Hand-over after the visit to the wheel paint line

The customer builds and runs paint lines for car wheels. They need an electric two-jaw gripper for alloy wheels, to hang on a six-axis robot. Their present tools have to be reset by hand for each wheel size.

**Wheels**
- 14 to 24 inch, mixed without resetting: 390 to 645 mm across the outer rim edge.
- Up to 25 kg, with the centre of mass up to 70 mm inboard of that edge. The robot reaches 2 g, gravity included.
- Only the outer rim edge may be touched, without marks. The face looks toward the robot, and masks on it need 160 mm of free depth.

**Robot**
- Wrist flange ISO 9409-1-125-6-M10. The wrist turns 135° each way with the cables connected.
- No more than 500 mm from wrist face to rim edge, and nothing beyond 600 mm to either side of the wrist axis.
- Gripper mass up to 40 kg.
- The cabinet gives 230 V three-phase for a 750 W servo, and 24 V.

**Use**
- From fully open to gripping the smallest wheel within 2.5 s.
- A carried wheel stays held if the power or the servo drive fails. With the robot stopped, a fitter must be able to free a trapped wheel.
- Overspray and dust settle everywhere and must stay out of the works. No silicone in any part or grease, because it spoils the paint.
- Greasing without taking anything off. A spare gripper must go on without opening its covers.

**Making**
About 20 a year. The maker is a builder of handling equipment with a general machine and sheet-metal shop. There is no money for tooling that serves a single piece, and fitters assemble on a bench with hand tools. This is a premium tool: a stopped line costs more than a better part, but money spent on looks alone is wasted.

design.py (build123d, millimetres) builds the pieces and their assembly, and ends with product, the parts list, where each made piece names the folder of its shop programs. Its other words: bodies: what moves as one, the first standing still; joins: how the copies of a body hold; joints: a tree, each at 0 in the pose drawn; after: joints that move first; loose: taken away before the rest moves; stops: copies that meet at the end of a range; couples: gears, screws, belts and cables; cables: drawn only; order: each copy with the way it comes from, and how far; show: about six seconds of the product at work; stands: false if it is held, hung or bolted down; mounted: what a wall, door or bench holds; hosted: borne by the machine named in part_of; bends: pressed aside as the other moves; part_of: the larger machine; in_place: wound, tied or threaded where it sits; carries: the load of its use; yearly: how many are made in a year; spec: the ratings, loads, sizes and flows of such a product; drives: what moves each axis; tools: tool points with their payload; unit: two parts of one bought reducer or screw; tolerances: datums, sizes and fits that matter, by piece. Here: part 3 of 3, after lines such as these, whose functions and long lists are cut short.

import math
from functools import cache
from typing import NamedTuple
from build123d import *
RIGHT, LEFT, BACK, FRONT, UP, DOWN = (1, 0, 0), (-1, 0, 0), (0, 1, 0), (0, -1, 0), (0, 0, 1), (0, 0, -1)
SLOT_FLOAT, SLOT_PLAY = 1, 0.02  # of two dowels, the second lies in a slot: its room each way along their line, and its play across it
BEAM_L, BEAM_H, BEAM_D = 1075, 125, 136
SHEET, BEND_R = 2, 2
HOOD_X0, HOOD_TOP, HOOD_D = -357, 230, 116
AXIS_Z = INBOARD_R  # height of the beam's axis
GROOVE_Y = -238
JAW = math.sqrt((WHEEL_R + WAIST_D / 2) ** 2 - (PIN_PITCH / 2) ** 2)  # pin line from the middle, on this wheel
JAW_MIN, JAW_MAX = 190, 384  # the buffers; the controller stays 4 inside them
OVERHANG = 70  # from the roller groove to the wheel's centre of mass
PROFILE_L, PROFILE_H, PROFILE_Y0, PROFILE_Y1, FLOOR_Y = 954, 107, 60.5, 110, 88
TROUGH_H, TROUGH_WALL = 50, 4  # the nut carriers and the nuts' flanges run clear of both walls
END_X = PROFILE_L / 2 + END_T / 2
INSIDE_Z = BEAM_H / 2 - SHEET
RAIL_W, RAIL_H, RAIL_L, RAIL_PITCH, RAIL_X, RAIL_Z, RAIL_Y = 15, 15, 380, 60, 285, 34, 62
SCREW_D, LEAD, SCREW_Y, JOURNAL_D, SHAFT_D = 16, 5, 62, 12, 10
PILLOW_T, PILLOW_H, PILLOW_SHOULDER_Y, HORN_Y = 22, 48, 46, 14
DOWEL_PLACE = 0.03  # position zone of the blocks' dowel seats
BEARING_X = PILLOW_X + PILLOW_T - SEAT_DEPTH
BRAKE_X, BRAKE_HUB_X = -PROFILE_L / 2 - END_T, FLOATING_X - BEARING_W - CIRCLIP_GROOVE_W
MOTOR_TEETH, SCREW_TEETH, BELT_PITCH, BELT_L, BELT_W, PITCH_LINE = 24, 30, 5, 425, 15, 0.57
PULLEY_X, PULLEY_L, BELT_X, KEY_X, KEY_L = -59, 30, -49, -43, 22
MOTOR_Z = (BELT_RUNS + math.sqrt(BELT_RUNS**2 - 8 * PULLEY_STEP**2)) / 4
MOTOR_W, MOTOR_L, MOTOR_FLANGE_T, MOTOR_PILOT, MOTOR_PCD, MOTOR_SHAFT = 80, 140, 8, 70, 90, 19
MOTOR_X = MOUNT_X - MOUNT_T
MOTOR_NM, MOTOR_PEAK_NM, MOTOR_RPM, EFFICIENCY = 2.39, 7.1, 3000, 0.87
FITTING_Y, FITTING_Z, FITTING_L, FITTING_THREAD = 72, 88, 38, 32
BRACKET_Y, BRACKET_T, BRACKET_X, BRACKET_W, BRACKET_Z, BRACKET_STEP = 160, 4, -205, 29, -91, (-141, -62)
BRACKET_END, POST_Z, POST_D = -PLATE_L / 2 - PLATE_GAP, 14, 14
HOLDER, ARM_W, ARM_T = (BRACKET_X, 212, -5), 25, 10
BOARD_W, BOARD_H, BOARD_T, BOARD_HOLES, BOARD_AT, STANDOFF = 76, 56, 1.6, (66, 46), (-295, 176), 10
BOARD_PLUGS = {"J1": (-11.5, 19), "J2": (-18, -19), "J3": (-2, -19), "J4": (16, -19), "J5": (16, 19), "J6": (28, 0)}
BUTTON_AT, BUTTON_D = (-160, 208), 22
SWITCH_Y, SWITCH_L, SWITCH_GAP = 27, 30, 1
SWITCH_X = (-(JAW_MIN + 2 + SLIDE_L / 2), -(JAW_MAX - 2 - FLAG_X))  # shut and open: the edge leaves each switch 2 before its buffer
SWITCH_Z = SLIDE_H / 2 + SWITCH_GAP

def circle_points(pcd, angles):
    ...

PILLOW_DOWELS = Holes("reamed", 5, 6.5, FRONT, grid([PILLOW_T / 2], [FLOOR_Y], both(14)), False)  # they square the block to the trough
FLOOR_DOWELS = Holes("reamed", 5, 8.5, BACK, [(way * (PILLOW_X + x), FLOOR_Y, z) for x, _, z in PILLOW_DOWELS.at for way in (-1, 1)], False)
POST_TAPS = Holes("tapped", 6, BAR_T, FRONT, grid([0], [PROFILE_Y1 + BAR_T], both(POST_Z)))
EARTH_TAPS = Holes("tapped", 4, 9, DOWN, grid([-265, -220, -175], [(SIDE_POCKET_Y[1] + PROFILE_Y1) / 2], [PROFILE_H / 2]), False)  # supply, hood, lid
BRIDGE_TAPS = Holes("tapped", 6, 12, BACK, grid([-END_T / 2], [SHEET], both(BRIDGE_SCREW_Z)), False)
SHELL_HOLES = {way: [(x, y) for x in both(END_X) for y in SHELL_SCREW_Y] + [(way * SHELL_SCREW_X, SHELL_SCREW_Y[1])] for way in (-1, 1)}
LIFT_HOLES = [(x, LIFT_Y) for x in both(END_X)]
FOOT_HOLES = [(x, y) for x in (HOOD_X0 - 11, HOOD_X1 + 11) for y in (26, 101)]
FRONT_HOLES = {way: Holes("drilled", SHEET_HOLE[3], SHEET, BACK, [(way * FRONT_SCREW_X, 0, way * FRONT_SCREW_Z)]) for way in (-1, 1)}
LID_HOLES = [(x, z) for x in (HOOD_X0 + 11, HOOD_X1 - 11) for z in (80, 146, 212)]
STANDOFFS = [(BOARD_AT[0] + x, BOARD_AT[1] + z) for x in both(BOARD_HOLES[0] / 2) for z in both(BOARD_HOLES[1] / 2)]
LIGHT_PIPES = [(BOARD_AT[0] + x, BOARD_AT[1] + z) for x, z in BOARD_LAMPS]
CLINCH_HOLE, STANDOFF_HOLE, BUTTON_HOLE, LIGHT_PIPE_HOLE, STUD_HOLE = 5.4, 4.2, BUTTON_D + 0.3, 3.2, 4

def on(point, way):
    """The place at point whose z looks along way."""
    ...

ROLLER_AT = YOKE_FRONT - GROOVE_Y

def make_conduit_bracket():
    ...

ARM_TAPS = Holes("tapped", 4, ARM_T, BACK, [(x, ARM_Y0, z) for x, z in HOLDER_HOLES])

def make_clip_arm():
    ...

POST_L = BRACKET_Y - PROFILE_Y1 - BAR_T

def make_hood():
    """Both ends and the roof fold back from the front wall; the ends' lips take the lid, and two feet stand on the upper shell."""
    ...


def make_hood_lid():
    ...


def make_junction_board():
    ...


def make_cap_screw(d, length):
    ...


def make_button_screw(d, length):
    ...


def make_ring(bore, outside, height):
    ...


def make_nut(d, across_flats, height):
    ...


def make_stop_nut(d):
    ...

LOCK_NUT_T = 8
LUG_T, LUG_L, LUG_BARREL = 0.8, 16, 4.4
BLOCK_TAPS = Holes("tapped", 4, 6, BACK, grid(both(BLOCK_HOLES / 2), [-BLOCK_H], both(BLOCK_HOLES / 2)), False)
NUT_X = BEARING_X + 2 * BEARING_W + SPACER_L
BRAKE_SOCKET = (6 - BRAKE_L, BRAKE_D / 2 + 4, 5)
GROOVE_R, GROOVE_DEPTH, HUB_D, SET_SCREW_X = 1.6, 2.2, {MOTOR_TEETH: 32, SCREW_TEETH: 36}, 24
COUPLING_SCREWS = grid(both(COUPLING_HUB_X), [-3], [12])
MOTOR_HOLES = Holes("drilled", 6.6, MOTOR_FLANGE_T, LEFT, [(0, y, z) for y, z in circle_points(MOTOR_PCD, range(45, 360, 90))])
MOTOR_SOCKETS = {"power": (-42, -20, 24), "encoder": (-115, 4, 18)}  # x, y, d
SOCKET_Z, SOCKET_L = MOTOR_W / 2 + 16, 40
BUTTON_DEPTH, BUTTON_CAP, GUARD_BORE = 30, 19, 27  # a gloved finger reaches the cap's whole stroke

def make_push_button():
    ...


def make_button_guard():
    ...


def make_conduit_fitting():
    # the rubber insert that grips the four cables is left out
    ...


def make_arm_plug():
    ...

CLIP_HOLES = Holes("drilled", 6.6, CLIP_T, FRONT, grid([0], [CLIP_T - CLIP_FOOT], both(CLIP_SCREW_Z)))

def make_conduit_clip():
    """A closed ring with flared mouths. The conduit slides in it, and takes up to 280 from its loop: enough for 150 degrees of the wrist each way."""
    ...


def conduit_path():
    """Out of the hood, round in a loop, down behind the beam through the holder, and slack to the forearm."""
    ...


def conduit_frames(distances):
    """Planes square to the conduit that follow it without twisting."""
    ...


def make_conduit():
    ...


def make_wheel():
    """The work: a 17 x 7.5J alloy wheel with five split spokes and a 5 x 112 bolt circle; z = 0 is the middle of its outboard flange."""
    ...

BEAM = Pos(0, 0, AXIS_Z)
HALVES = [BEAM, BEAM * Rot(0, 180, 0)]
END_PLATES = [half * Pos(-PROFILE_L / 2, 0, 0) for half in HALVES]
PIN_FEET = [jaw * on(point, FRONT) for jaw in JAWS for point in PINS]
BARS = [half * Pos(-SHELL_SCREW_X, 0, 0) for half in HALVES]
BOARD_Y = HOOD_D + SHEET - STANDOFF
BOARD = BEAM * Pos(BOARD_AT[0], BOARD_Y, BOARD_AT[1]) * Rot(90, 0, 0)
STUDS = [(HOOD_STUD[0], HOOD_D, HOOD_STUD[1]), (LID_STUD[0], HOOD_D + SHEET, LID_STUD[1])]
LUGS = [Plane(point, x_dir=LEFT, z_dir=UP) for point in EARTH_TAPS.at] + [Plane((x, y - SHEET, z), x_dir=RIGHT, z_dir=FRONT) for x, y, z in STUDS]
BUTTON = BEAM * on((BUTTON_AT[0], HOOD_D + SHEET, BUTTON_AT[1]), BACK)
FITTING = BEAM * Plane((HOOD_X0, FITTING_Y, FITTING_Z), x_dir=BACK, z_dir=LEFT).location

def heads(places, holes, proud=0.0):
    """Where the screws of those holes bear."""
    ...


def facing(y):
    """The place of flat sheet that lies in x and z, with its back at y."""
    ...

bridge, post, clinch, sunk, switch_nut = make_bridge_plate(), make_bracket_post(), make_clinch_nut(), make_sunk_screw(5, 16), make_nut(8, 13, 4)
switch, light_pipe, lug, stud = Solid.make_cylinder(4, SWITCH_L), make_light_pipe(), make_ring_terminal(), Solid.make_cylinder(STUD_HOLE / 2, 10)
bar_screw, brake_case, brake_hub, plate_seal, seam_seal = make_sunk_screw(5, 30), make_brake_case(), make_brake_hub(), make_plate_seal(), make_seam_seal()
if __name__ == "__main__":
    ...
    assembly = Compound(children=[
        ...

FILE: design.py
        *[half * Pos(0, 0, z) * seam_seal for half in HALVES for z in (0, -2 * POST_Z)],  # Seam seal
        *[BEAM * on((x, y, way * BEAM_H / 2), (0, 0, way)) * make_button_screw(5, 10) for way in (-1, 1) for x, y in SHELL_HOLES[way]],  # Shell screw
        *[BEAM * Pos(x, y, BEAM_H / 2) * make_button_screw(8, 12) for x, y in LIFT_HOLES],  # Blanking screw
        *[place * make_button_screw(3, 6) for way in (-1, 1) for place in heads([BEAM], FRONT_HOLES[way])],  # Front screw
        *[half * Pos(-END_X, 0, 0) * Rot(90, 0, 0) * bridge for half in HALVES],  # Bridge plate
        *[place * make_button_screw(6, 12) for place in heads(END_PLATES, BRIDGE_TAPS, 2 * SHEET)],  # Bridge screw
        *[BEAM * on((x, y, INSIDE_Z), DOWN) * clinch for x, y in FOOT_HOLES],  # Shell nut
        BEAM * make_hood(),  # Hood-1
        *[BEAM * Pos(x, y, BEAM_H / 2 + SHEET) * make_button_screw(4, 6) for x, y in FOOT_HOLES],  # Hood screw
        *[BEAM * on((x, HOOD_D - SHEET, z), FRONT) * clinch for x, z in LID_HOLES],  # Hood nut
        facing(HOOD_D + SHEET) * make_hood_lid(),  # Hood lid-1
        *[BEAM * on((x, HOOD_D + SHEET, z), BACK) * make_button_screw(4, 8) for x, z in LID_HOLES],  # Lid screw
        *[BEAM * on((x, HOOD_D + SHEET, z), FRONT) * make_ring(3, STANDOFF_HOLE, STANDOFF) for x, z in STANDOFFS],  # Standoff
        BOARD * make_junction_board(),  # Junction board-1
        *[BEAM * on((x, BOARD_Y - BOARD_T, z), FRONT) * make_button_screw(3, 6) for x, z in STANDOFFS],  # Board screw
        *[BEAM * on((x, HOOD_D + SHEET, z), BACK) * light_pipe for x, z in LIGHT_PIPES],  # Light pipe
        BUTTON * make_push_button(),  # Brake release button-1
        BUTTON * make_button_guard(),  # Button guard-1
        *[BEAM * place.location * lug for place in LUGS],  # Ring terminal
        *[place * make_cap_screw(4, 8) for place in heads([BEAM], EARTH_TAPS, LUG_T)],  # Earth screw
        *[BEAM * on(point, FRONT) * stud for point in STUDS],  # Earth stud
        *[BEAM * place.offset(LUG_T).location * make_stop_nut(4) for place in LUGS[3:]],  # Earth nut

        *[place * post for place in heads(BARS[:1], POST_TAPS)],  # Bracket post
        facing(BRACKET_Y + BRACKET_T) * make_conduit_bracket(),  # Conduit bracket-1
        *[place * make_cap_screw(6, 45) for place in heads(BARS[:1], POST_TAPS, POST_L + BRACKET_T)],  # Bracket screw
        BEAM * make_clip_arm(),  # Clip arm-1
        *[place * make_button_screw(4, 12) for place in heads([BEAM], ARM_TAPS, BRACKET_T)],  # Arm screw
        BEAM * Pos(HOLDER) * make_conduit_clip(),  # Conduit clip-1
        *[place * make_button_screw(6, 16) for place in heads([BEAM * Pos(HOLDER)], CLIP_HOLES)],  # Clip screw
        FITTING * make_conduit_fitting(),  # Conduit fitting-1
        FITTING * Pos(0, 0, -SHEET - 7) * make_nut(FITTING_THREAD, 38, 7),  # Fitting nut-1
        BEAM * make_conduit(),  # Conduit-1

        BEAM * on(conduit_path() @ 1, conduit_path() % 1) * make_arm_plug(),  # Arm plug-1
        facing(GROOVE_Y) * make_wheel(),  # Wheel-1
    ])


def made(name, material, finish, **more):
    return {name: {"folder": name.lower().replace(" ", "_"), "material": material, "finish": finish, **more}}


def unit(name, material, finish, grams, **more):
    return {"bought": name, "material": material, "finish": finish, "grams": grams, **more}


def thread(male, d, pitch, start, end):
    return {"male": male, "d": d, "pitch": pitch, "from": list(start), "to": list(end)}


def threads(holes):
    return [thread(False, holes.d, holes.pitch, point, Vector(point) + Vector(holes.into) * holes.depth) for point in holes.at]


def copies(name, first, last=0):
    return [f"{name}-{k}" for k in range(first, (last or first) + 1)]


def share(name, count, part):
    """The copies that belong to one side, or to one pin."""
    return copies(name, part * count + 1, (part + 1) * count)


def put(names, way=None, travel=40):
    return {"put": names, "from": list(way), "travel": travel} if way else {"put": names}


def spot(x, y, z):
    return [x, y, z + AXIS_Z]


def lead(d, finish, *stations):
    return {"d": d, "finish": finish, "through": [["frame", spot(*point), list(way)] for point, way in stations]}


def in_conduit(angle, circle=11):
    """A cable's way from the arm plug to the inside of the hood."""
    (u, v), length = circle_points(circle, [angle])[0], conduit_path().length
    way = [(frame.from_local_coords((u, v)), -frame.z_dir) for frame in conduit_frames([length * k / 48 for k in range(49)])]
    return [(way[-1][0] - way[-1][1] * 20, way[-1][1]), *way[-2::-1], (way[0][0] + Vector(30, 0, 0), RIGHT)]


def motor_socket(name):
    x, y, _ = MOTOR_SOCKETS[name]
    return (MOTOR_X + x - SOCKET_L, SCREW_Y + y, MOTOR_Z + SOCKET_Z)


def board_plug(name, out=0):
    x, z = BOARD_PLUGS[name]
    return (BOARD_AT[0] + x, BOARD_Y - BOARD_T - out, BOARD_AT[1] + z)


def terminal(n, way):
    """The mouth of a ring terminal; way is 1 where a wire starts, and -1 where it ends."""
    return LUGS[n - 1].from_local_coords((LUG_L, 0, LUG_BARREL / 2)), LUGS[n - 1].x_dir * way


def drive_set(k):
    """One ball screw with its nut carrier and bearings, built on the bench."""
    hand, outward = ("Right hand", "Left hand")[k], (LEFT, RIGHT)[k]
    inward, one = (RIGHT, LEFT)[k], lambda name, count=1: share(name, count, k)
    steps = [
        put([f"{hand} screw-1", f"{hand} nut-1"]), put(one("Nut carrier"), inward, 300), put(one("Nut screw", 6), outward),
        put(one("Bearing block"), inward, 120), put(copies("Buffer", 3 + k), outward, 25),
        *[put(copies("Fixed bearing outer", n) + copies("Fixed bearing inner", n), inward, 120) for n in (2 * k + 1, 2 * k + 2)],
        put(one("Bearing cap"), inward, 100), put(one("Cap screw", 4), inward), put(one("Bearing spacer"), inward, 100), put(one("Lock nut"), inward, 100),
        put(one("Floating bearing outer") + one("Floating bearing inner"), outward, 50), put(one("Circlip"), outward), put(one("Brake key"), (UP, DOWN)[k]),
    ]
    if k == 0:
        steps += [put(["Screw key-1"], UP), put(["Screw pulley-1"], inward, 80), put(["Set screw-1"], UP)]
    return {"group": f"drive set {k + 1}", "steps": [*steps, put(one("Coupling key"), BACK)]}


def end_set(k):
    outward, inward = (LEFT, RIGHT)[k], (RIGHT, LEFT)[k]
    return [put(share("End dowel", 2, k), outward), {"group": f"end {k + 1}", "steps": [put(share("End plate", 1, k)), put(share("Buffer", 1, k), inward, 25)]},
            put([f"@end {k + 1}"], outward, 60), put(share("End screw", 4, k), outward)]


def slide_set(k):
    """The slide goes onto blocks that are on their rails; one row is pushed against its ribs, and the other finds its own place."""
    plugs, seals = share("Grease plug", 4, k), share("Port seal", 6, k)
    steps = [put(share("Slide", 1, k)), put(plugs[:2], (DOWN, UP)[k], 15), put(plugs[2:], (UP, DOWN)[k], 15), put(share("Neck dowel", 2, k), FRONT), put(share("Carrier dowel", 2, k), BACK)]
    return [put(seals[:5], FRONT), {"group": f"slide {k + 1}", "steps": steps}, put([f"@slide {k + 1}"], FRONT),
            put(share("Block screw", 16, k), FRONT), put(share("Carrier screw", 4, k), FRONT), put(seals[5:] + share("Neck seal", 2, k), FRONT)]


def carriage_set(k):
    ways = (RIGHT, LEFT) if k == 0 else (LEFT, RIGHT)
    steps = [put(share("Carriage", 1, k)), put(share("Grease nipple", 3, k), (UP, DOWN)[k], 15)]
    for n, way in enumerate(ways, 2 * k):
        steps += [put(share("Deflector", 1, n), way), put(share("Deflector screw", 2, n), way)]
    return [{"group": f"carriage {k + 1}", "steps": steps}, put([f"@carriage {k + 1}"], FRONT)]


def top_set(k):
    steps = [put(share("Carriage top", 1, k)), put(share("Top dowel", 2, k), BACK)]
    return [{"group": f"top {k + 1}", "steps": steps}, put([f"@top {k + 1}"], FRONT)]


def earth_set(n):
    way_in = [[0, -15, 0], [0, 0, -100]]
    return [put(copies("Earth stud", n), BACK, 15), *({"put": names, "path": way_in} for names in (copies("Ring terminal", 3 + n), copies("Earth nut", n)))]


def finger_set(k):
    steps = [put(share("Yoke", 1, k)), put(share("Pin", 2, k), FRONT), put(share("Pin washer", 2, k), BACK), put(share("Pin screw", 2, k), BACK)]
    rings = share("Snap ring", 4, k)
    steps.append(put(rings[::2], FRONT, 70))
    for n in 2 * k + 1, 2 * k + 2:
        liners = [put(copies("Roller liner", 2 * n - 1), BACK, 25), put(copies("Roller liner", 2 * n), FRONT, 25)]
        steps += [{"group": f"roller {n}", "steps": [put(copies("Roller bush", n)), *liners, put(copies("Roller", n), FRONT, 50)]}, put([f"@roller {n}"], FRONT, 70)]
    steps.append(put(rings[1::2], FRONT, 20))
    return [{"group": f"fingers {k + 1}", "steps": steps}, put([f"@fingers {k + 1}"], FRONT)]


JAW_PIECES = {"Guide block": 4, "Slide": 1, "Block screw": 16, "Nut carrier": 1, "Nut screw": 6, "Carrier screw": 4, "Carrier dowel": 2, "Carriage": 1, "Neck dowel": 2,
              "Neck screw": 4, "Deflector": 2, "Deflector screw": 4, "Slide film": 1, "Carriage top": 1, "Top dowel": 2, "Top screw": 4, "End piece": 2, "End piece screw": 4,
              "Centring sleeve": 2, "Yoke": 1, "Yoke screw": 4, "Pin": 2, "Pin washer": 2, "Pin screw": 2, "Snap ring": 4, "Grease nipple": 3, "Grease plug": 4, "Port seal": 6, "Neck seal": 2}
STANDARD = {
    "Rail screw": "ISO4762 M4x16", "Lip screw": "ISO10642 M5x16", "End dowel": "ISO2338 4x16", "End screw": "ISO4762 M6x25", "Clamp screw": "ISO4762 M4x10",
    "Bearing block screw": "ISO4762 M5x50", "Bearing block dowel": "ISO2338 5x14", "Bar screw": "ISO10642 M5x30", "Brake screw": "ISO4762 M4x35",
    "Floating bearing outer": "BEARING 6000", "Floating bearing inner": "BEARING 6000", "Cap screw": "ISO4762 M4x12", "Grease plug": "ISO4026 M6x6", "Port seal": "ORING 4x1.5", "Neck seal": "ORING 10x1.5",
    "Coupling screw": "ISO4762 M4x10", "Set screw": "ISO4026 M4x6", "Mount screw": "ISO4762 M5x25", "Motor washer": "ISO7089 M6", "Motor screw": "ISO4762 M6x30", "Motor nut": "ISO7040 M6",
    "Switch nut": "ISO4035 M8x1", "Block screw": "ISO4762 M4x12", "Nut screw": "ISO4762 M5x20", "Carrier screw": "ISO4762 M5x16", "Carrier dowel": "ISO2338 6x16",
    "Neck dowel": "ISO2338 6x16", "Neck screw": "ISO4762 M8x30", "Deflector screw": "ISO7380 M3x20", "Top dowel": "ISO2338 5x14", "Top screw": "ISO4762 M6x16",
    "End piece screw": "ISO4762 M3x12", "Yoke screw": "ISO4762 M6x30", "Pin washer": "ISO7089 M12", "Pin screw": "ISO4762 M12x35", "Plate dowel": "ISO2338 8x20", "Plate screw": "ISO4762 M8x25",
    "Adapter dowel": "ISO2338 6x16", "Adapter screw": "ISO4762 M8x25", "Flange dowel": "ISO2338 10x16", "Shell screw": "ISO7380 M5x10", "Bridge screw": "ISO7380 M6x12",
    "Shell nut": "CLINCH M4", "Hood nut": "CLINCH M4", "Hood screw": "ISO7380 M4x6", "Lid screw": "ISO7380 M4x8", "Standoff": "STANDOFF M3x10",
    "Board screw": "ISO7380 M3x6", "Bracket screw": "ISO4762 M6x45", "Arm screw": "ISO7380 M4x12", "Clip screw": "ISO7380 M6x16",
    "Front screw": "ISO7380 M3x6", "Earth screw": "ISO4762 M4x8", "Earth stud": "STUD M4x10", "Earth nut": "ISO10511 M4", "Blanking screw": "ISO7380 M8x12",
}
PAINT, EARTH, STEEL, BEARING_STEEL, SPRING = "#35383f paint", "green yellow rubber", "steel C45", "bearing steel 100Cr6", "stainless spring steel 301"
SERVO = "AC servo motor 750 W 230 V, 2.39 Nm, 3000 rpm, with multi-turn encoder and PTC thermal protector"
SPRING_BRAKE = "spring-applied brake 5 Nm, 24 V 0.73 A, 84 x 25, hub bore 10 with keyway"
DISC_COUPLING = "double disc coupling 39 x 54, 10 Nm, for 0.35 of offset and 0.5 of end float, slit clamp hubs, bore 10 with keyways in line"
FIXED_BEARING = "sealed angular contact ball bearing 7001, matched back to back"
SCREW_THREAD = [thread(True, JOURNAL_D, 1, (PULLEY_X, 0, 0), (NUT_X - 2, 0, 0))]
RATIO = SCREW_TEETH / MOTOR_TEETH
FORCE_PER_NM = RATIO * math.tau / LEAD * 1000 * EFFICIENCY / 2  # newtons at each jaw
OPEN, SHUT = JAW_MAX - JAW, JAW_MIN - JAW

product = {
    "name": "Electric wheel rim gripper",
    "yearly": 20,
    "part_of": "six-axis industrial robot",
    "stands": False,
    "mounted": ["Wrist adapter-1"],
    "pieces": {
        **made("Profile", "aluminium 6061-T6", "aluminium"),
        **made("Slot lip", "aluminium 6061-T6", "aluminium"),
        **made("Cover bar", "aluminium 6061-T6", "aluminium"),
        **made("End plate", "aluminium 6061-T6", "aluminium"),
        **made("Strip clamp", "stainless steel 304", "stainless steel"),
        **made("Bearing block", "aluminium 6061-T6", "aluminium"),
        **made("Bearing cap", "free-cutting steel 11SMnPb30", "blackened steel"),
        **made("Bearing spacer", "free-cutting steel 11SMnPb30", "blackened steel"),
        **made("Motor mount", "aluminium 6061-T6", "aluminium"),
        **made("Slide", "aluminium 7075-T6", "aluminium"),
        **made("Nut carrier", "aluminium 6061-T6", "aluminium"),
        **made("Carriage", "aluminium 7075-T6", "#6f6a66 anodised aluminium"),
        **made("Carriage top", "aluminium 7075-T6", "#8a837e anodised aluminium"),
        **made("Deflector", "acetal (POM)", "black plastic"),
        **made("End piece", "acetal (POM)", "black plastic"),
        **made("Yoke", "aluminium 7075-T6", "aluminium"),
        **made("Pin", "stainless steel 420", "stainless steel"),  # bar sold quenched and tempered, yield 500
        **made("Roller", "TPU", "#9a4a30 plastic"),
        **made("Roller bush", "free-cutting steel 11SMnPb30", "blackened steel"),
        **made("Mounting plate", "aluminium 6061-T6", "aluminium"),
        **made("Wrist adapter", "aluminium 7075-T6", "#77736f anodised aluminium"),
        **made("Lower shell", "aluminium 5052-H32", PAINT),
        **made("Upper shell", "aluminium 5052-H32", PAINT),
        **made("Bridge plate", "aluminium 5052-H32", PAINT),
        **made("Hood", "aluminium 5052-H32", PAINT),
        **made("Hood lid", "aluminium 5052-H32", PAINT),
        **made("Bracket post", "aluminium 6061-T6", "aluminium"),
        **made("Conduit bracket", "aluminium 5052-H32", "#66625f anodised aluminium"),
        **made("Clip arm", "aluminium 6061-T6", "#222222 anodised aluminium"),
        **made("Junction board", "FR4", "green plastic"),
        **{name: {"bought": size, **({"finish": "zinc steel"} if "screw" in name else {})} for name, size in STANDARD.items()},
        "Flange screw": {"bought": "ISO4762 M10x30", "finish": "zinc steel", "hosted": True},
        "Rail": unit("hardened profile rail size 15, 380 long", BEARING_STEEL, "steel", 550),
        "Guide block": unit("recirculating ball block size 15 with end seals and top grease port", BEARING_STEEL, "steel", 180, threads=threads(BLOCK_TAPS)),
        "Right hand screw": unit("ball screw 16 x 5 right hand with flange nut", BEARING_STEEL, "steel", 640, threads=SCREW_THREAD),
        "Right hand nut": unit("ball screw 16 x 5 right hand with flange nut", BEARING_STEEL, "steel", 190),
        "Left hand screw": unit("ball screw 16 x 5 left hand with flange nut", BEARING_STEEL, "steel", 640, threads=SCREW_THREAD),
        "Left hand nut": unit("ball screw 16 x 5 left hand with flange nut", BEARING_STEEL, "steel", 190),
        "Fixed bearing outer": unit(FIXED_BEARING, BEARING_STEEL, "steel", 15),
        "Fixed bearing inner": unit(FIXED_BEARING, BEARING_STEEL, "steel", 7),
        "Lock nut": unit("bearing lock nut M12 x 1 with locking set screw", STEEL, "blackened steel", 14, threads=[thread(False, JOURNAL_D, 1, (0, 0, 0), (0, 0, LOCK_NUT_T))]),
        "Circlip": unit("circlip DIN 471 10 x 1", "spring steel", "blackened steel", 0.4, flexible=True),
        "Snap ring": unit("snap ring clip SW 25 x 1.2", "spring steel", "blackened steel", 1.6, flexible=True),
        "Coupling": unit(DISC_COUPLING, "aluminium 7075-T6", "aluminium", 140, threads=[thread(False, 4, 0.7, (x, 0.6, z), (x, 10, z)) for x, _, z in COUPLING_SCREWS]),
        "Screw key": unit("parallel key DIN 6885 A 3 x 3 x 22", STEEL, "steel", 1.5),
        **{name: unit("parallel key DIN 6885 A 3 x 3 x 12", STEEL, "steel", 0.8) for name in ("Coupling key", "Brake key")},
        "Brake case": unit(SPRING_BRAKE, STEEL, "zinc steel", 840),
        "Brake hub": unit(SPRING_BRAKE, STEEL, "steel", 60),
        "Motor key": unit("parallel key DIN 6885 A 6 x 6 x 22", STEEL, "steel", 6),
        "Screw pulley": unit("timing pulley HTD 30-5M-15 without flanges, bore 10", "aluminium 6061-T6", "aluminium", 105, threads=[thread(False, 4, 0.7, (SET_SCREW_X, 0, HUB_D[SCREW_TEETH] / 2), (SET_SCREW_X, 0, SHAFT_D / 2))]),
        "Motor pulley": unit("timing pulley HTD 24-5M-15 with flanges, bore 19", STEEL, "blackened steel", 150, threads=[thread(False, 4, 0.7, (SET_SCREW_X, 0, HUB_D[MOTOR_TEETH] / 2), (SET_SCREW_X, 0, MOTOR_SHAFT / 2 + 2.8))]),
        "Belt": unit("timing belt HTD 425-5M-15, steel cords", "TPU", "black rubber", 25),
        "Servo case": unit(SERVO, "aluminium A380", "black paint", 1950),
        "Servo rotor": unit(SERVO, STEEL, "steel", 365),
        "Limit switch": unit("inductive proximity switch M8 x 1, 24 V PNP, 2 mm on all metals", "stainless steel 303", "stainless steel", 12, threads=[thread(True, 8, 1, (0, 0, 0), (0, 0, SWITCH_L - 4))]),
        "Buffer": unit("polyurethane buffer 15 x 10 with M4 stud", "TPU", "#d8b050 rubber", 5, threads=[thread(True, 4, 0.7, (0, 0, 0), (0, 0, -8))]),
        "Magnet strip": unit("self-adhesive magnetic tape 3.8 x 1.5", "rubber NBR", "#3a2e28 rubber", 16),
        "Slide film": unit("self-adhesive slide film 96 x 48 x 0.25", "PET", "white plastic", 1.6),
        "Plate seal": unit("self-adhesive closed-cell NBR foam 10 thick, cut as half a frame", "rubber NBR", "black rubber", 5, flexible=True),
        "Seam seal": unit("self-adhesive closed-cell NBR foam band 28 x 2, with one hole", "rubber NBR", "black rubber", 4, flexible=True),
        "Cover strip": unit("magnetic stainless cover strip 50 x 0.15", SPRING, "stainless steel", 62, flexible=True),
        "Grease nipple": unit("funnel grease nipple DIN 3405 A M6", STEEL, "zinc steel", 2, threads=[thread(True, 6, 1, (0, 0, 0), (0, 0, -5.5))]),
        "Roller liner": unit("wrapped plain bush 25 x 28 x 20, lined with PTFE", "steel DC01", "tin", 19),
        "Centring sleeve": unit("centring sleeve 12 x 5 for M6", "stainless steel 303", "stainless steel", 3),
        "Brake release button": unit("push button switch 24 V 2 A, normally open, M22 bush", "PA6", "red plastic", 20, threads=[thread(True, BUTTON_D, 1, (0, 0, 5), (0, 0, -SHEET))]),
        "Light pipe": unit("light pipe 3 x 8 with head", "PC", "clear", 0.1),
        "Button guard": unit("guard ring nut M22 x 1", "brass C360", "chrome", 30, threads=[thread(False, BUTTON_D, 1, (0, 0, 0), (0, 0, 4))]),
        "Conduit": unit("corrugated conduit hose, nominal width 26", "PA6", "black plastic", 260, flexible=True),
        "Conduit fitting": unit("conduit fitting M32 x 1.5 with locking clip and cable grip", "PA6", "black plastic", 40, threads=[thread(True, FITTING_THREAD, 1.5, (0, 0, 0), (0, 0, -12))]),
        "Fitting nut": unit("lock nut M32 x 1.5", "PA6", "black plastic", 6, threads=[thread(False, FITTING_THREAD, 1.5, (0, 0, 0), (0, 0, 7))]),
        "Conduit clip": unit("closed sliding holder for conduit of nominal width 26, for two M6 screws", "PA6", "black plastic", 36),
        "Ring terminal": unit("toothed ring terminal M4 for 2.5 mm2", "copper", "tin", 1),
        "Arm plug": unit("keyed hybrid plug M40, 630 V 30 A, with locking clip for the conduit", "zinc", "black paint", 180),  # its socket on the forearm carries it
        "Wheel": unit("alloy wheel 17 x 7.5J", "aluminium A356", "#dcdcd8 paint", 11000, prop=True),
    },
    "bodies": {
        "frame": ["Profile-1"],
        **{f"jaw {side}": [f"{hand} hand nut-1", *(copy for name, count in JAW_PIECES.items() for copy in share(name, count, k))] for k, (side, hand) in enumerate((("A", "Right"), ("B", "Left")))},
        "screws": ["Right hand screw-1", "Left hand screw-1", "Coupling-1", "Screw key-1", "Screw pulley-1", "Set screw-1", *copies("Fixed bearing inner", 1, 4), *copies("Circlip", 1, 4),
                   *(copy for name in ("Floating bearing inner", "Bearing spacer", "Lock nut", "Coupling key", "Coupling screw", "Brake key", "Brake hub") for copy in copies(name, 1, 2))],
        "rotor": ["Servo rotor-1", "Motor key-1", "Motor pulley-1", "Set screw-2"],
        **{f"roller {k}": [f"Roller-{k}", f"Roller bush-{k}", *share("Roller liner", 2, k - 1)] for k in range(1, 5)},
        "wheel": ["Wheel-1"],
    },
    # The pins' screws are of class 10.9, and their washers hardened to 300 HV. Screws that have no stop nut are set with medium threadlocker, which also seals the grease plugs.
    # It, the sealant, the foam, the grease and the plastics are free of silicone, for the paint's sake.
    "joins": [
        *([f"{a}-{k + 1}", f"{b}-{k // each + 1}", how] for a, count, b, each, how in (
            ("Magnet strip", 2, "Slot lip", 1, "glue"), ("Slide film", 2, "Carriage", 1, "glue"), ("Roller bush", 4, "Roller", 1, "press"), ("Roller liner", 8, "Roller bush", 2, "press"), ("Snap ring", 8, "Pin", 2, "snap"),
            ("End dowel", 4, "Profile", 4, "press"), ("Bearing block dowel", 4, "Profile", 4, "press"), ("Carrier dowel", 4, "Slide", 2, "press"),
            ("Neck dowel", 4, "Slide", 2, "press"), ("Top dowel", 4, "Carriage top", 2, "press"), ("Plate dowel", 2, "Mounting plate", 2, "press"),
            ("Adapter dowel", 1, "Wrist adapter", 1, "press"), ("Flange dowel", 1, "Wrist adapter", 1, "press"),
            ("Shell nut", 4, "Upper shell", 4, "press"), ("Hood nut", 6, "Hood", 6, "press"), ("Standoff", 4, "Hood lid", 4, "press"), ("Light pipe", 3, "Hood lid", 3, "glue"),
        ) for k in range(count)),
        ["Earth stud-1", "Hood-1", "press"], ["Earth stud-2", "Hood lid-1", "press"], ["Circlip-3", "Right hand screw-1", "snap"], ["Circlip-4", "Left hand screw-1", "snap"],
        *([seal, tray, "glue"] for tray, seals in (("Upper shell-1", ("Plate seal-1", "Seam seal-1", "Seam seal-4")), ("Lower shell-1", ("Plate seal-2", "Seam seal-2", "Seam seal-3"))) for seal in seals),
        *([copy, f"{hand} hand screw-1", how] for k, hand in enumerate(("Right", "Left"))
          for copy, how in (("Coupling-1", "clamp"), (f"Floating bearing inner-{k + 1}", "press"), (f"Circlip-{k + 1}", "snap"))),
        ["Conduit-1", "Conduit fitting-1", "clamp"], ["Conduit-1", "Arm plug-1", "clamp"],
    ],
    "joints": [
        {"name": "jaw A", "type": "slide", "on": "frame", "moves": "jaw A", "at": spot(-JAW, RAIL_Y, 0), "axis": LEFT, "range": [SHUT, OPEN]},
        {"name": "jaw B", "type": "slide", "on": "frame", "moves": "jaw B", "at": spot(JAW, RAIL_Y, 0), "axis": RIGHT, "range": [SHUT, OPEN]},
        {"name": "screws", "type": "hinge", "on": "frame", "moves": "screws", "at": spot(BEARING_X, SCREW_Y, 0), "axis": RIGHT},
        {"name": "rotor", "type": "hinge", "on": "frame", "moves": "rotor", "at": spot(MOTOR_X, SCREW_Y, MOTOR_Z), "axis": RIGHT},
        *({"name": f"roller {k + 1}", "type": "hinge", "on": "jaw " + "AB"[k // 2], "moves": f"roller {k + 1}", "at": list((foot * Pos(0, 0, ROLLER_AT)).position), "axis": FRONT} for k, foot in enumerate(PIN_FEET)),
        {"name": "wheel", "type": "slide", "on": "frame", "moves": "wheel", "at": spot(0, GROOVE_Y, 0), "axis": FRONT, "range": [0, 250], "loose": True, "after": {"jaw A": 40}},
    ],
    "stops": [
        {"joint": "jaw A", "at": OPEN, "between": ["Slide-1", "Buffer-1"]}, {"joint": "jaw A", "at": SHUT, "between": ["Slide-1", "Buffer-3"]},
        {"joint": "jaw B", "at": OPEN, "between": ["Slide-2", "Buffer-2"]}, {"joint": "jaw B", "at": SHUT, "between": ["Slide-2", "Buffer-4"]},
    ],
    "couples": [
        {"follows": "screws", "drive": "jaw A", "ratio": 360 / LEAD, "between": ["Right hand screw-1", "Right hand nut-1"], "unit": True},
        {"follows": "jaw B", "drive": "screws", "ratio": LEAD / 360, "between": ["Left hand nut-1", "Left hand screw-1"], "unit": True, "left": True},
        {"follows": "rotor", "drive": "screws", "between": ["Motor pulley-1", "Screw pulley-1"], "belt": "Belt-1"},
    ],
    "bends": [["Cover strip-1", copy] for name, count in (("Deflector", 4), ("End piece", 4), ("Slide film", 2), ("Carriage", 2), ("Neck screw", 8)) for copy in copies(name, 1, count)],
    # The drive closes the last 10 mm at 10 mm/s and grips with its rated torque, 1600 N a jaw; the peak only speeds up the rotor.
    # A 24 inch wheel of 25 kg at 2 g, with its overhang, needs 1380 N to stay in all four grooves; a 17 inch wheel as heavy needs 1070.
    # The brakes are set while the motor still presses, and the arm lifts only then: no fault of supply, drive or belt frees a wheel that is carried.
    # The grip turns each screw back with 1.1 N m, against its own brake's 5.
    "drives": [{"joint": "jaw A", "by": ["Servo case-1", "Servo rotor-1"], "rated": MOTOR_NM * FORCE_PER_NM // 100 * 100, "peak": MOTOR_PEAK_NM * FORCE_PER_NM // 100 * 100,
                "speed": MOTOR_RPM / RATIO * LEAD / 60, "brake": True}],
    "tools": [{"on": f"Pin-{k + 1}", "at": spot(x, GROOVE_Y - OVERHANG, 0), "payload_kg": 12.5} for k, x in ((0, -JAW), (2, JAW))],  # 25 kg between the two jaws
    "carries": [{"on": copies("Pin", 1, 4), "newtons": 490}],  # 25 kg at 2 g
    # Supply, all from the robot's cabinet through the arm plug:
    #   230 V three-phase from the servo drive, 4.2 A rated and 13 A peak: motor, by the orange cable 4 x 1.0 with earth and screen.
    #     The drive has its breaker there. The stop button there sets the brake, then removes the torque over two channels.
    #   Earth, 2.5 mm2: to its own screw on the profile, and from two more screws to the studs of hood and lid; these faces are left bare.
    #   5 V 0.2 A from the drive: encoder, by the green cable, which also takes the winding's PTC back to the drive.
    #   24 V 1.6 A: junction board J1, by the grey cable 8 x 0.34.
    #     J2 and J3 feed the switches for shut and open (15 mA each), which are on within the range and go off at its ends.
    #     J4 and J6 feed the two brakes (0.73 A each) from the drive's brake relay, which has no diode; the board clamps the coils at 40 V, so that they drop within 20 ms.
    #     J5 leads to the release button, which carries that current only. It is live only through the cabinet's key switch, with the arm stopped and the wheel supported.
    #     One core reports the coils' voltage: the controller doesn't let the arm carry a wheel while the brakes are lifted.
    "cables": [
        lead(9, "orange rubber", *in_conduit(180), ((-290, 50, 138), (0.1, -0.2, 1)), ((-236, 42, 198), (1, 0, 0.1)), (motor_socket("power"), RIGHT)),
        lead(7, "green rubber", *in_conduit(60), ((-296, 72, 123), UP), ((-291, 66, 170), (0.3, 0, 1)), (motor_socket("encoder"), RIGHT)),
        lead(7.5, "grey rubber", *in_conduit(300), ((-307, 66, 121), (0.1, -0.3, 1)), ((-306, 58, 158), (0, 0.15, 1)), (board_plug("J1", 14), BACK), (board_plug("J1"), BACK)),
        lead(4.5, "black rubber", (board_plug("J4"), FRONT), ((-279, 80, 131), DOWN), ((-305, 107, 70), (-0.6, 0.3, -0.7)), ((-325, 113, 56), (-0.8, 0.3, -0.5)),
             ((-380, 120, 40), LEFT), ((BRAKE_X + 8, 118, 33), LEFT), ((BRAKE_X + BRAKE_SOCKET[0], SCREW_Y + BRAKE_SOCKET[1], BRAKE_SOCKET[2]), DOWN)),
        # The right brake's cable runs under the motor, over the mounting plate and in front of the right cover bar
        lead(4.5, "black rubber", (board_plug("J6"), FRONT), ((-240, 92, 130), DOWN), ((-200, 100, 84), (0.9, 0.15, -0.45)), ((-165, 106.5, 62), (1, 0.1, -0.35)), ((-138, 110, 57), (1, 0.3, 0)),
             ((-105, 118, 57), RIGHT), ((92, 118, 57), RIGHT), ((152, 106, 57), RIGHT), ((212, 118, 57), RIGHT), ((380, 120, -40), RIGHT), ((-BRAKE_X - 8, 118, -33), RIGHT),
             ((-BRAKE_X - BRAKE_SOCKET[0], SCREW_Y + BRAKE_SOCKET[1], -BRAKE_SOCKET[2]), UP)),
        lead(3, "black rubber", ((SWITCH_X[0], SWITCH_Y, SWITCH_Z + SWITCH_L), UP), ((-315, 27, 125), (-0.6, 0, 1)), ((-330, 60, 146), BACK), (board_plug("J2", 12), BACK), (board_plug("J2"), BACK)),
        lead(3, "black rubber", ((SWITCH_X[1], SWITCH_Y, SWITCH_Z + SWITCH_L), UP), ((-258, 30, 122), (-0.3, 0, 1)), ((-275, 58, 148), (-0.3, 1, 0.1)), (board_plug("J3", 10), BACK), (board_plug("J3"), BACK)),
        lead(3, "black rubber", (board_plug("J5"), FRONT), ((-262, 88, 212), (0.9, -0.2, 0.4)), ((-200, 74, 218), (1, -0.3, 0)), ((BUTTON_AT[0] - 14, 70, 214), (1, 0.2, -0.3)), ((BUTTON_AT[0], HOOD_D + SHEET - BUTTON_DEPTH, BUTTON_AT[1]), BACK)),
        lead(3.6, EARTH, *in_conduit(0, 20), terminal(1, -1)),
        lead(3.6, EARTH, terminal(2, 1), ((-262, 106, 76), (-1, 0, 0.8)), ((-295, 109, 96), (-1, 0, 0.4)), terminal(4, -1)),
        lead(3.6, EARTH, terminal(3, 1), ((-216, 82, 76), (-0.2, -1, 0.4)), ((-235, 64, 85), (-1, 0, 0.3)), ((-254, 86, 96), (-0.2, 1, 0.4)), terminal(5, -1)),
    ],
    # The gripper is built and tried on the bench. Adapter and mounting plate go on the robot first; eight screws from behind then hold the gripper, covers and all.
    "order": [
        {"group": "gripper", "steps": [
            put(["Profile-1"]), put(copies("Rail", 1, 4), FRONT), put(copies("Rail screw", 1, 28), FRONT), put(copies("Bearing block dowel", 1, 4), FRONT, 50),
            *(put(copies("Guide block", n, n + 1), way, 350) for n, way in ((3, LEFT), (1, LEFT), (7, RIGHT), (5, RIGHT))),
            {"group": "screws", "steps": [drive_set(0), put(["@drive set 1"]), put(["Coupling-1"], RIGHT), drive_set(1), put(["@drive set 2"], RIGHT)]},
            put(["@screws"], FRONT, 70), put(copies("Bearing block screw", 1, 8), FRONT, 70), *end_set(0), *end_set(1), *slide_set(0), *slide_set(1),
            *(step for k, way in enumerate((LEFT, RIGHT))
              for step in (put(share("Brake case", 1, k) + share("Brake hub", 1, k), way), put(share("Brake screw", 3, k), way), put(copies("Circlip", 3 + k), way))),
            put(copies("Cover bar", 1, 2), BACK), put(copies("Bar screw", 1, 4), BACK),
            *(step for k, way in enumerate((UP, DOWN)) for step in (put(share("Slot lip", 1, k), way, 60), put(share("Lip screw", 16, k), way))), put(copies("Magnet strip", 1, 2), FRONT),
            put(copies("Limit switch", 1, 2), UP), put(copies("Switch nut", 1, 2), UP), put(copies("Ring terminal", 1, 3), UP), put(copies("Earth screw", 1, 3), UP),
            put(["Motor mount-1"], UP), put(copies("Mount screw", 1, 4), UP),
            put(["Servo case-1", "Servo rotor-1"], LEFT, 60), put(copies("Motor washer", 1, 4), RIGHT), put(copies("Motor screw", 1, 4), RIGHT),
            *({"put": copies("Motor nut", n), "path": [[-12, 0, 0], [0, math.copysign(60, y), 0]]} for n, (_, y, _) in enumerate(MOTOR_HOLES.at, 1)),
            put(["Motor key-1"], UP), put(["Motor pulley-1"], RIGHT), put(["Set screw-2"], UP),
            {"put": ["Belt-1"], "in_place": "threaded"},  # between the screws; the coupling goes back onto its key with both slides at their buffers
            put(copies("Coupling screw", 1, 2), FRONT, 70),
            *carriage_set(0), *carriage_set(1),
            put(copies("Neck screw", 1, 8), FRONT, 50), put(copies("Slide film", 1, 2), FRONT), put(["Cover strip-1"], FRONT, 50),
            *(step for k, way in enumerate((LEFT, RIGHT)) for step in (put(share("Strip clamp", 1, k), way), put(share("Clamp screw", 2, k), way))),
            *top_set(0), *top_set(1), put(copies("Top screw", 1, 8), FRONT), put(copies("End piece", 1, 4), FRONT),
            *(put(share("End piece screw", 2, n), way, 25) for n, way in enumerate((RIGHT, LEFT, LEFT, RIGHT))),
            {"group": "lower shell", "steps": [put(["Lower shell-1"]), put(["Plate seal-2"], UP, 70), put(["Seam seal-2"], UP, 70), put(["Seam seal-3"], UP, 70)]},
            put(["@lower shell"], DOWN, 80), put(copies("Shell screw", 1, 5), DOWN),
            {"group": "upper shell", "steps": [put(["Upper shell-1"]), put(copies("Shell nut", 1, 4), DOWN, 10), put(["Plate seal-1"], DOWN, 70), put(["Seam seal-1"], DOWN, 70), put(["Seam seal-4"], DOWN, 70)]},
            put(["@upper shell"], UP, 230), put(copies("Shell screw", 6, 10), UP), put(copies("Front screw", 1, 2), FRONT),
            put(copies("Bridge plate", 1, 2), FRONT), put(copies("Bridge screw", 1, 4), FRONT),
            {"group": "hood", "steps": [put(["Hood-1"]), put(copies("Hood nut", 1, 6), FRONT, 10), *earth_set(1), put(["Conduit fitting-1"], LEFT), put(["Fitting nut-1"], RIGHT, 20)]},
            put(["@hood"], UP, 170), put(copies("Hood screw", 1, 4), UP),
            {"group": "lid", "steps": [put(["Hood lid-1"]), put(copies("Standoff", 1, 4), BACK), put(copies("Light pipe", 1, 3), BACK), *earth_set(2),
                                       put(["Junction board-1"], FRONT), put(copies("Board screw", 1, 4), FRONT), put(["Brake release button-1"], FRONT), put(["Button guard-1"], BACK)]},
            put(["@lid"], BACK), put(copies("Lid screw", 1, 6), BACK),
            put(copies("Bracket post", 1, 2), BACK),
            {"group": "bracket", "steps": [put(["Conduit bracket-1"]), put(["Clip arm-1"], BACK), put(copies("Arm screw", 1, 2), FRONT), put(["Conduit clip-1"], BACK), put(copies("Clip screw", 1, 2), BACK, 70)]},
            put(["@bracket"], BACK), put(copies("Bracket screw", 1, 2), BACK, 60),
            put(copies("Centring sleeve", 1, 4), FRONT), *finger_set(0), *finger_set(1), put(copies("Yoke screw", 1, 8), FRONT),
        ]},
        {"group": "wrist", "steps": [
            put(["Wrist adapter-1"]), put(["Flange dowel-1"], BACK), put(["Adapter dowel-1"], FRONT), put(copies("Flange screw", 1, 6), FRONT),
            put(["Mounting plate-1"], FRONT), put(copies("Adapter screw", 1, 6), FRONT), put(copies("Plate dowel", 1, 2), FRONT),
        ]},
        put(["@wrist"]), put(["@gripper"], FRONT, 140), put(copies("Plate screw", 1, 8), BACK), put(copies("Blanking screw", 1, 2), UP),
        {"put": ["Conduit-1"], "in_place": "threaded"}, put(["Arm plug-1"], conduit_path() % 1),
        put(["Wheel-1"], FRONT, 250),
    ],
    "show": [
        {"move": {"jaw A": OPEN - 4}, "seconds": 1},
        {"move": {"wheel": 220}, "seconds": 0.8},
        {"move": {"jaw A": SHUT + 4}, "seconds": 1.2},
        {"move": {"jaw A": 60}, "seconds": 0.7},
        {"move": {"wheel": 0}, "seconds": 1},
        {"move": {"jaw A": 10}, "seconds": 0.5},
        {"move": {"jaw A": 0, "roller 1": 40, "roller 2": -40, "roller 3": 40, "roller 4": -40}, "seconds": 1},
    ],
    # The dowel seats aim each screw's end at the coupling. In each piece they are cut in one set-up.
    "tolerances": {
        "Profile": {"datums": [[0, FLOOR_Y, 0], [0, FLOOR_Y - 1, TROUGH_H / 2]],
                    "features": [{"at": [x, y + FLOOR_DOWELS.depth / 2, z], "d": FLOOR_DOWELS.d, "size": "H7", "position": DOWEL_PLACE} for x, y, z in FLOOR_DOWELS.at]},
        "Bearing block": {"datums": [[PILLOW_T / 2, FLOOR_Y, 0], [PILLOW_T, PILLOW_SHOULDER_Y, 0]],
                          "features": [{"at": [x, y - PILLOW_DOWELS.depth / 2, z], "d": PILLOW_DOWELS.d, "size": "H7", "position": DOWEL_PLACE} for x, y, z in PILLOW_DOWELS.at[:1]]
                          + [{"at": [x + (PILLOW_DOWELS.d + SLOT_PLAY) / 2, y - PILLOW_DOWELS.depth / 2, z], "place": DOWEL_PLACE / 2} for x, y, z in PILLOW_DOWELS.at[1:]]},
    },
    "spec": {
        "grams": 33000,
        "volts": 230, "watts": 750,
        # The rated grip, and on the lower pins also a 24 inch wheel of 25 kg at 2 g
        "loads": [{"on": f"Pin-{k + 1}", "newtons": 1400 if foot.position.Z < AXIS_Z else 820, "way": (LEFT, RIGHT)[k // 2], "at": list((foot * Pos(0, 0, ROLLER_AT)).position)} for k, foot in enumerate(PIN_FEET)],
        "mates": [["Wrist adapter-1", "PCD 125"]],
    },
}
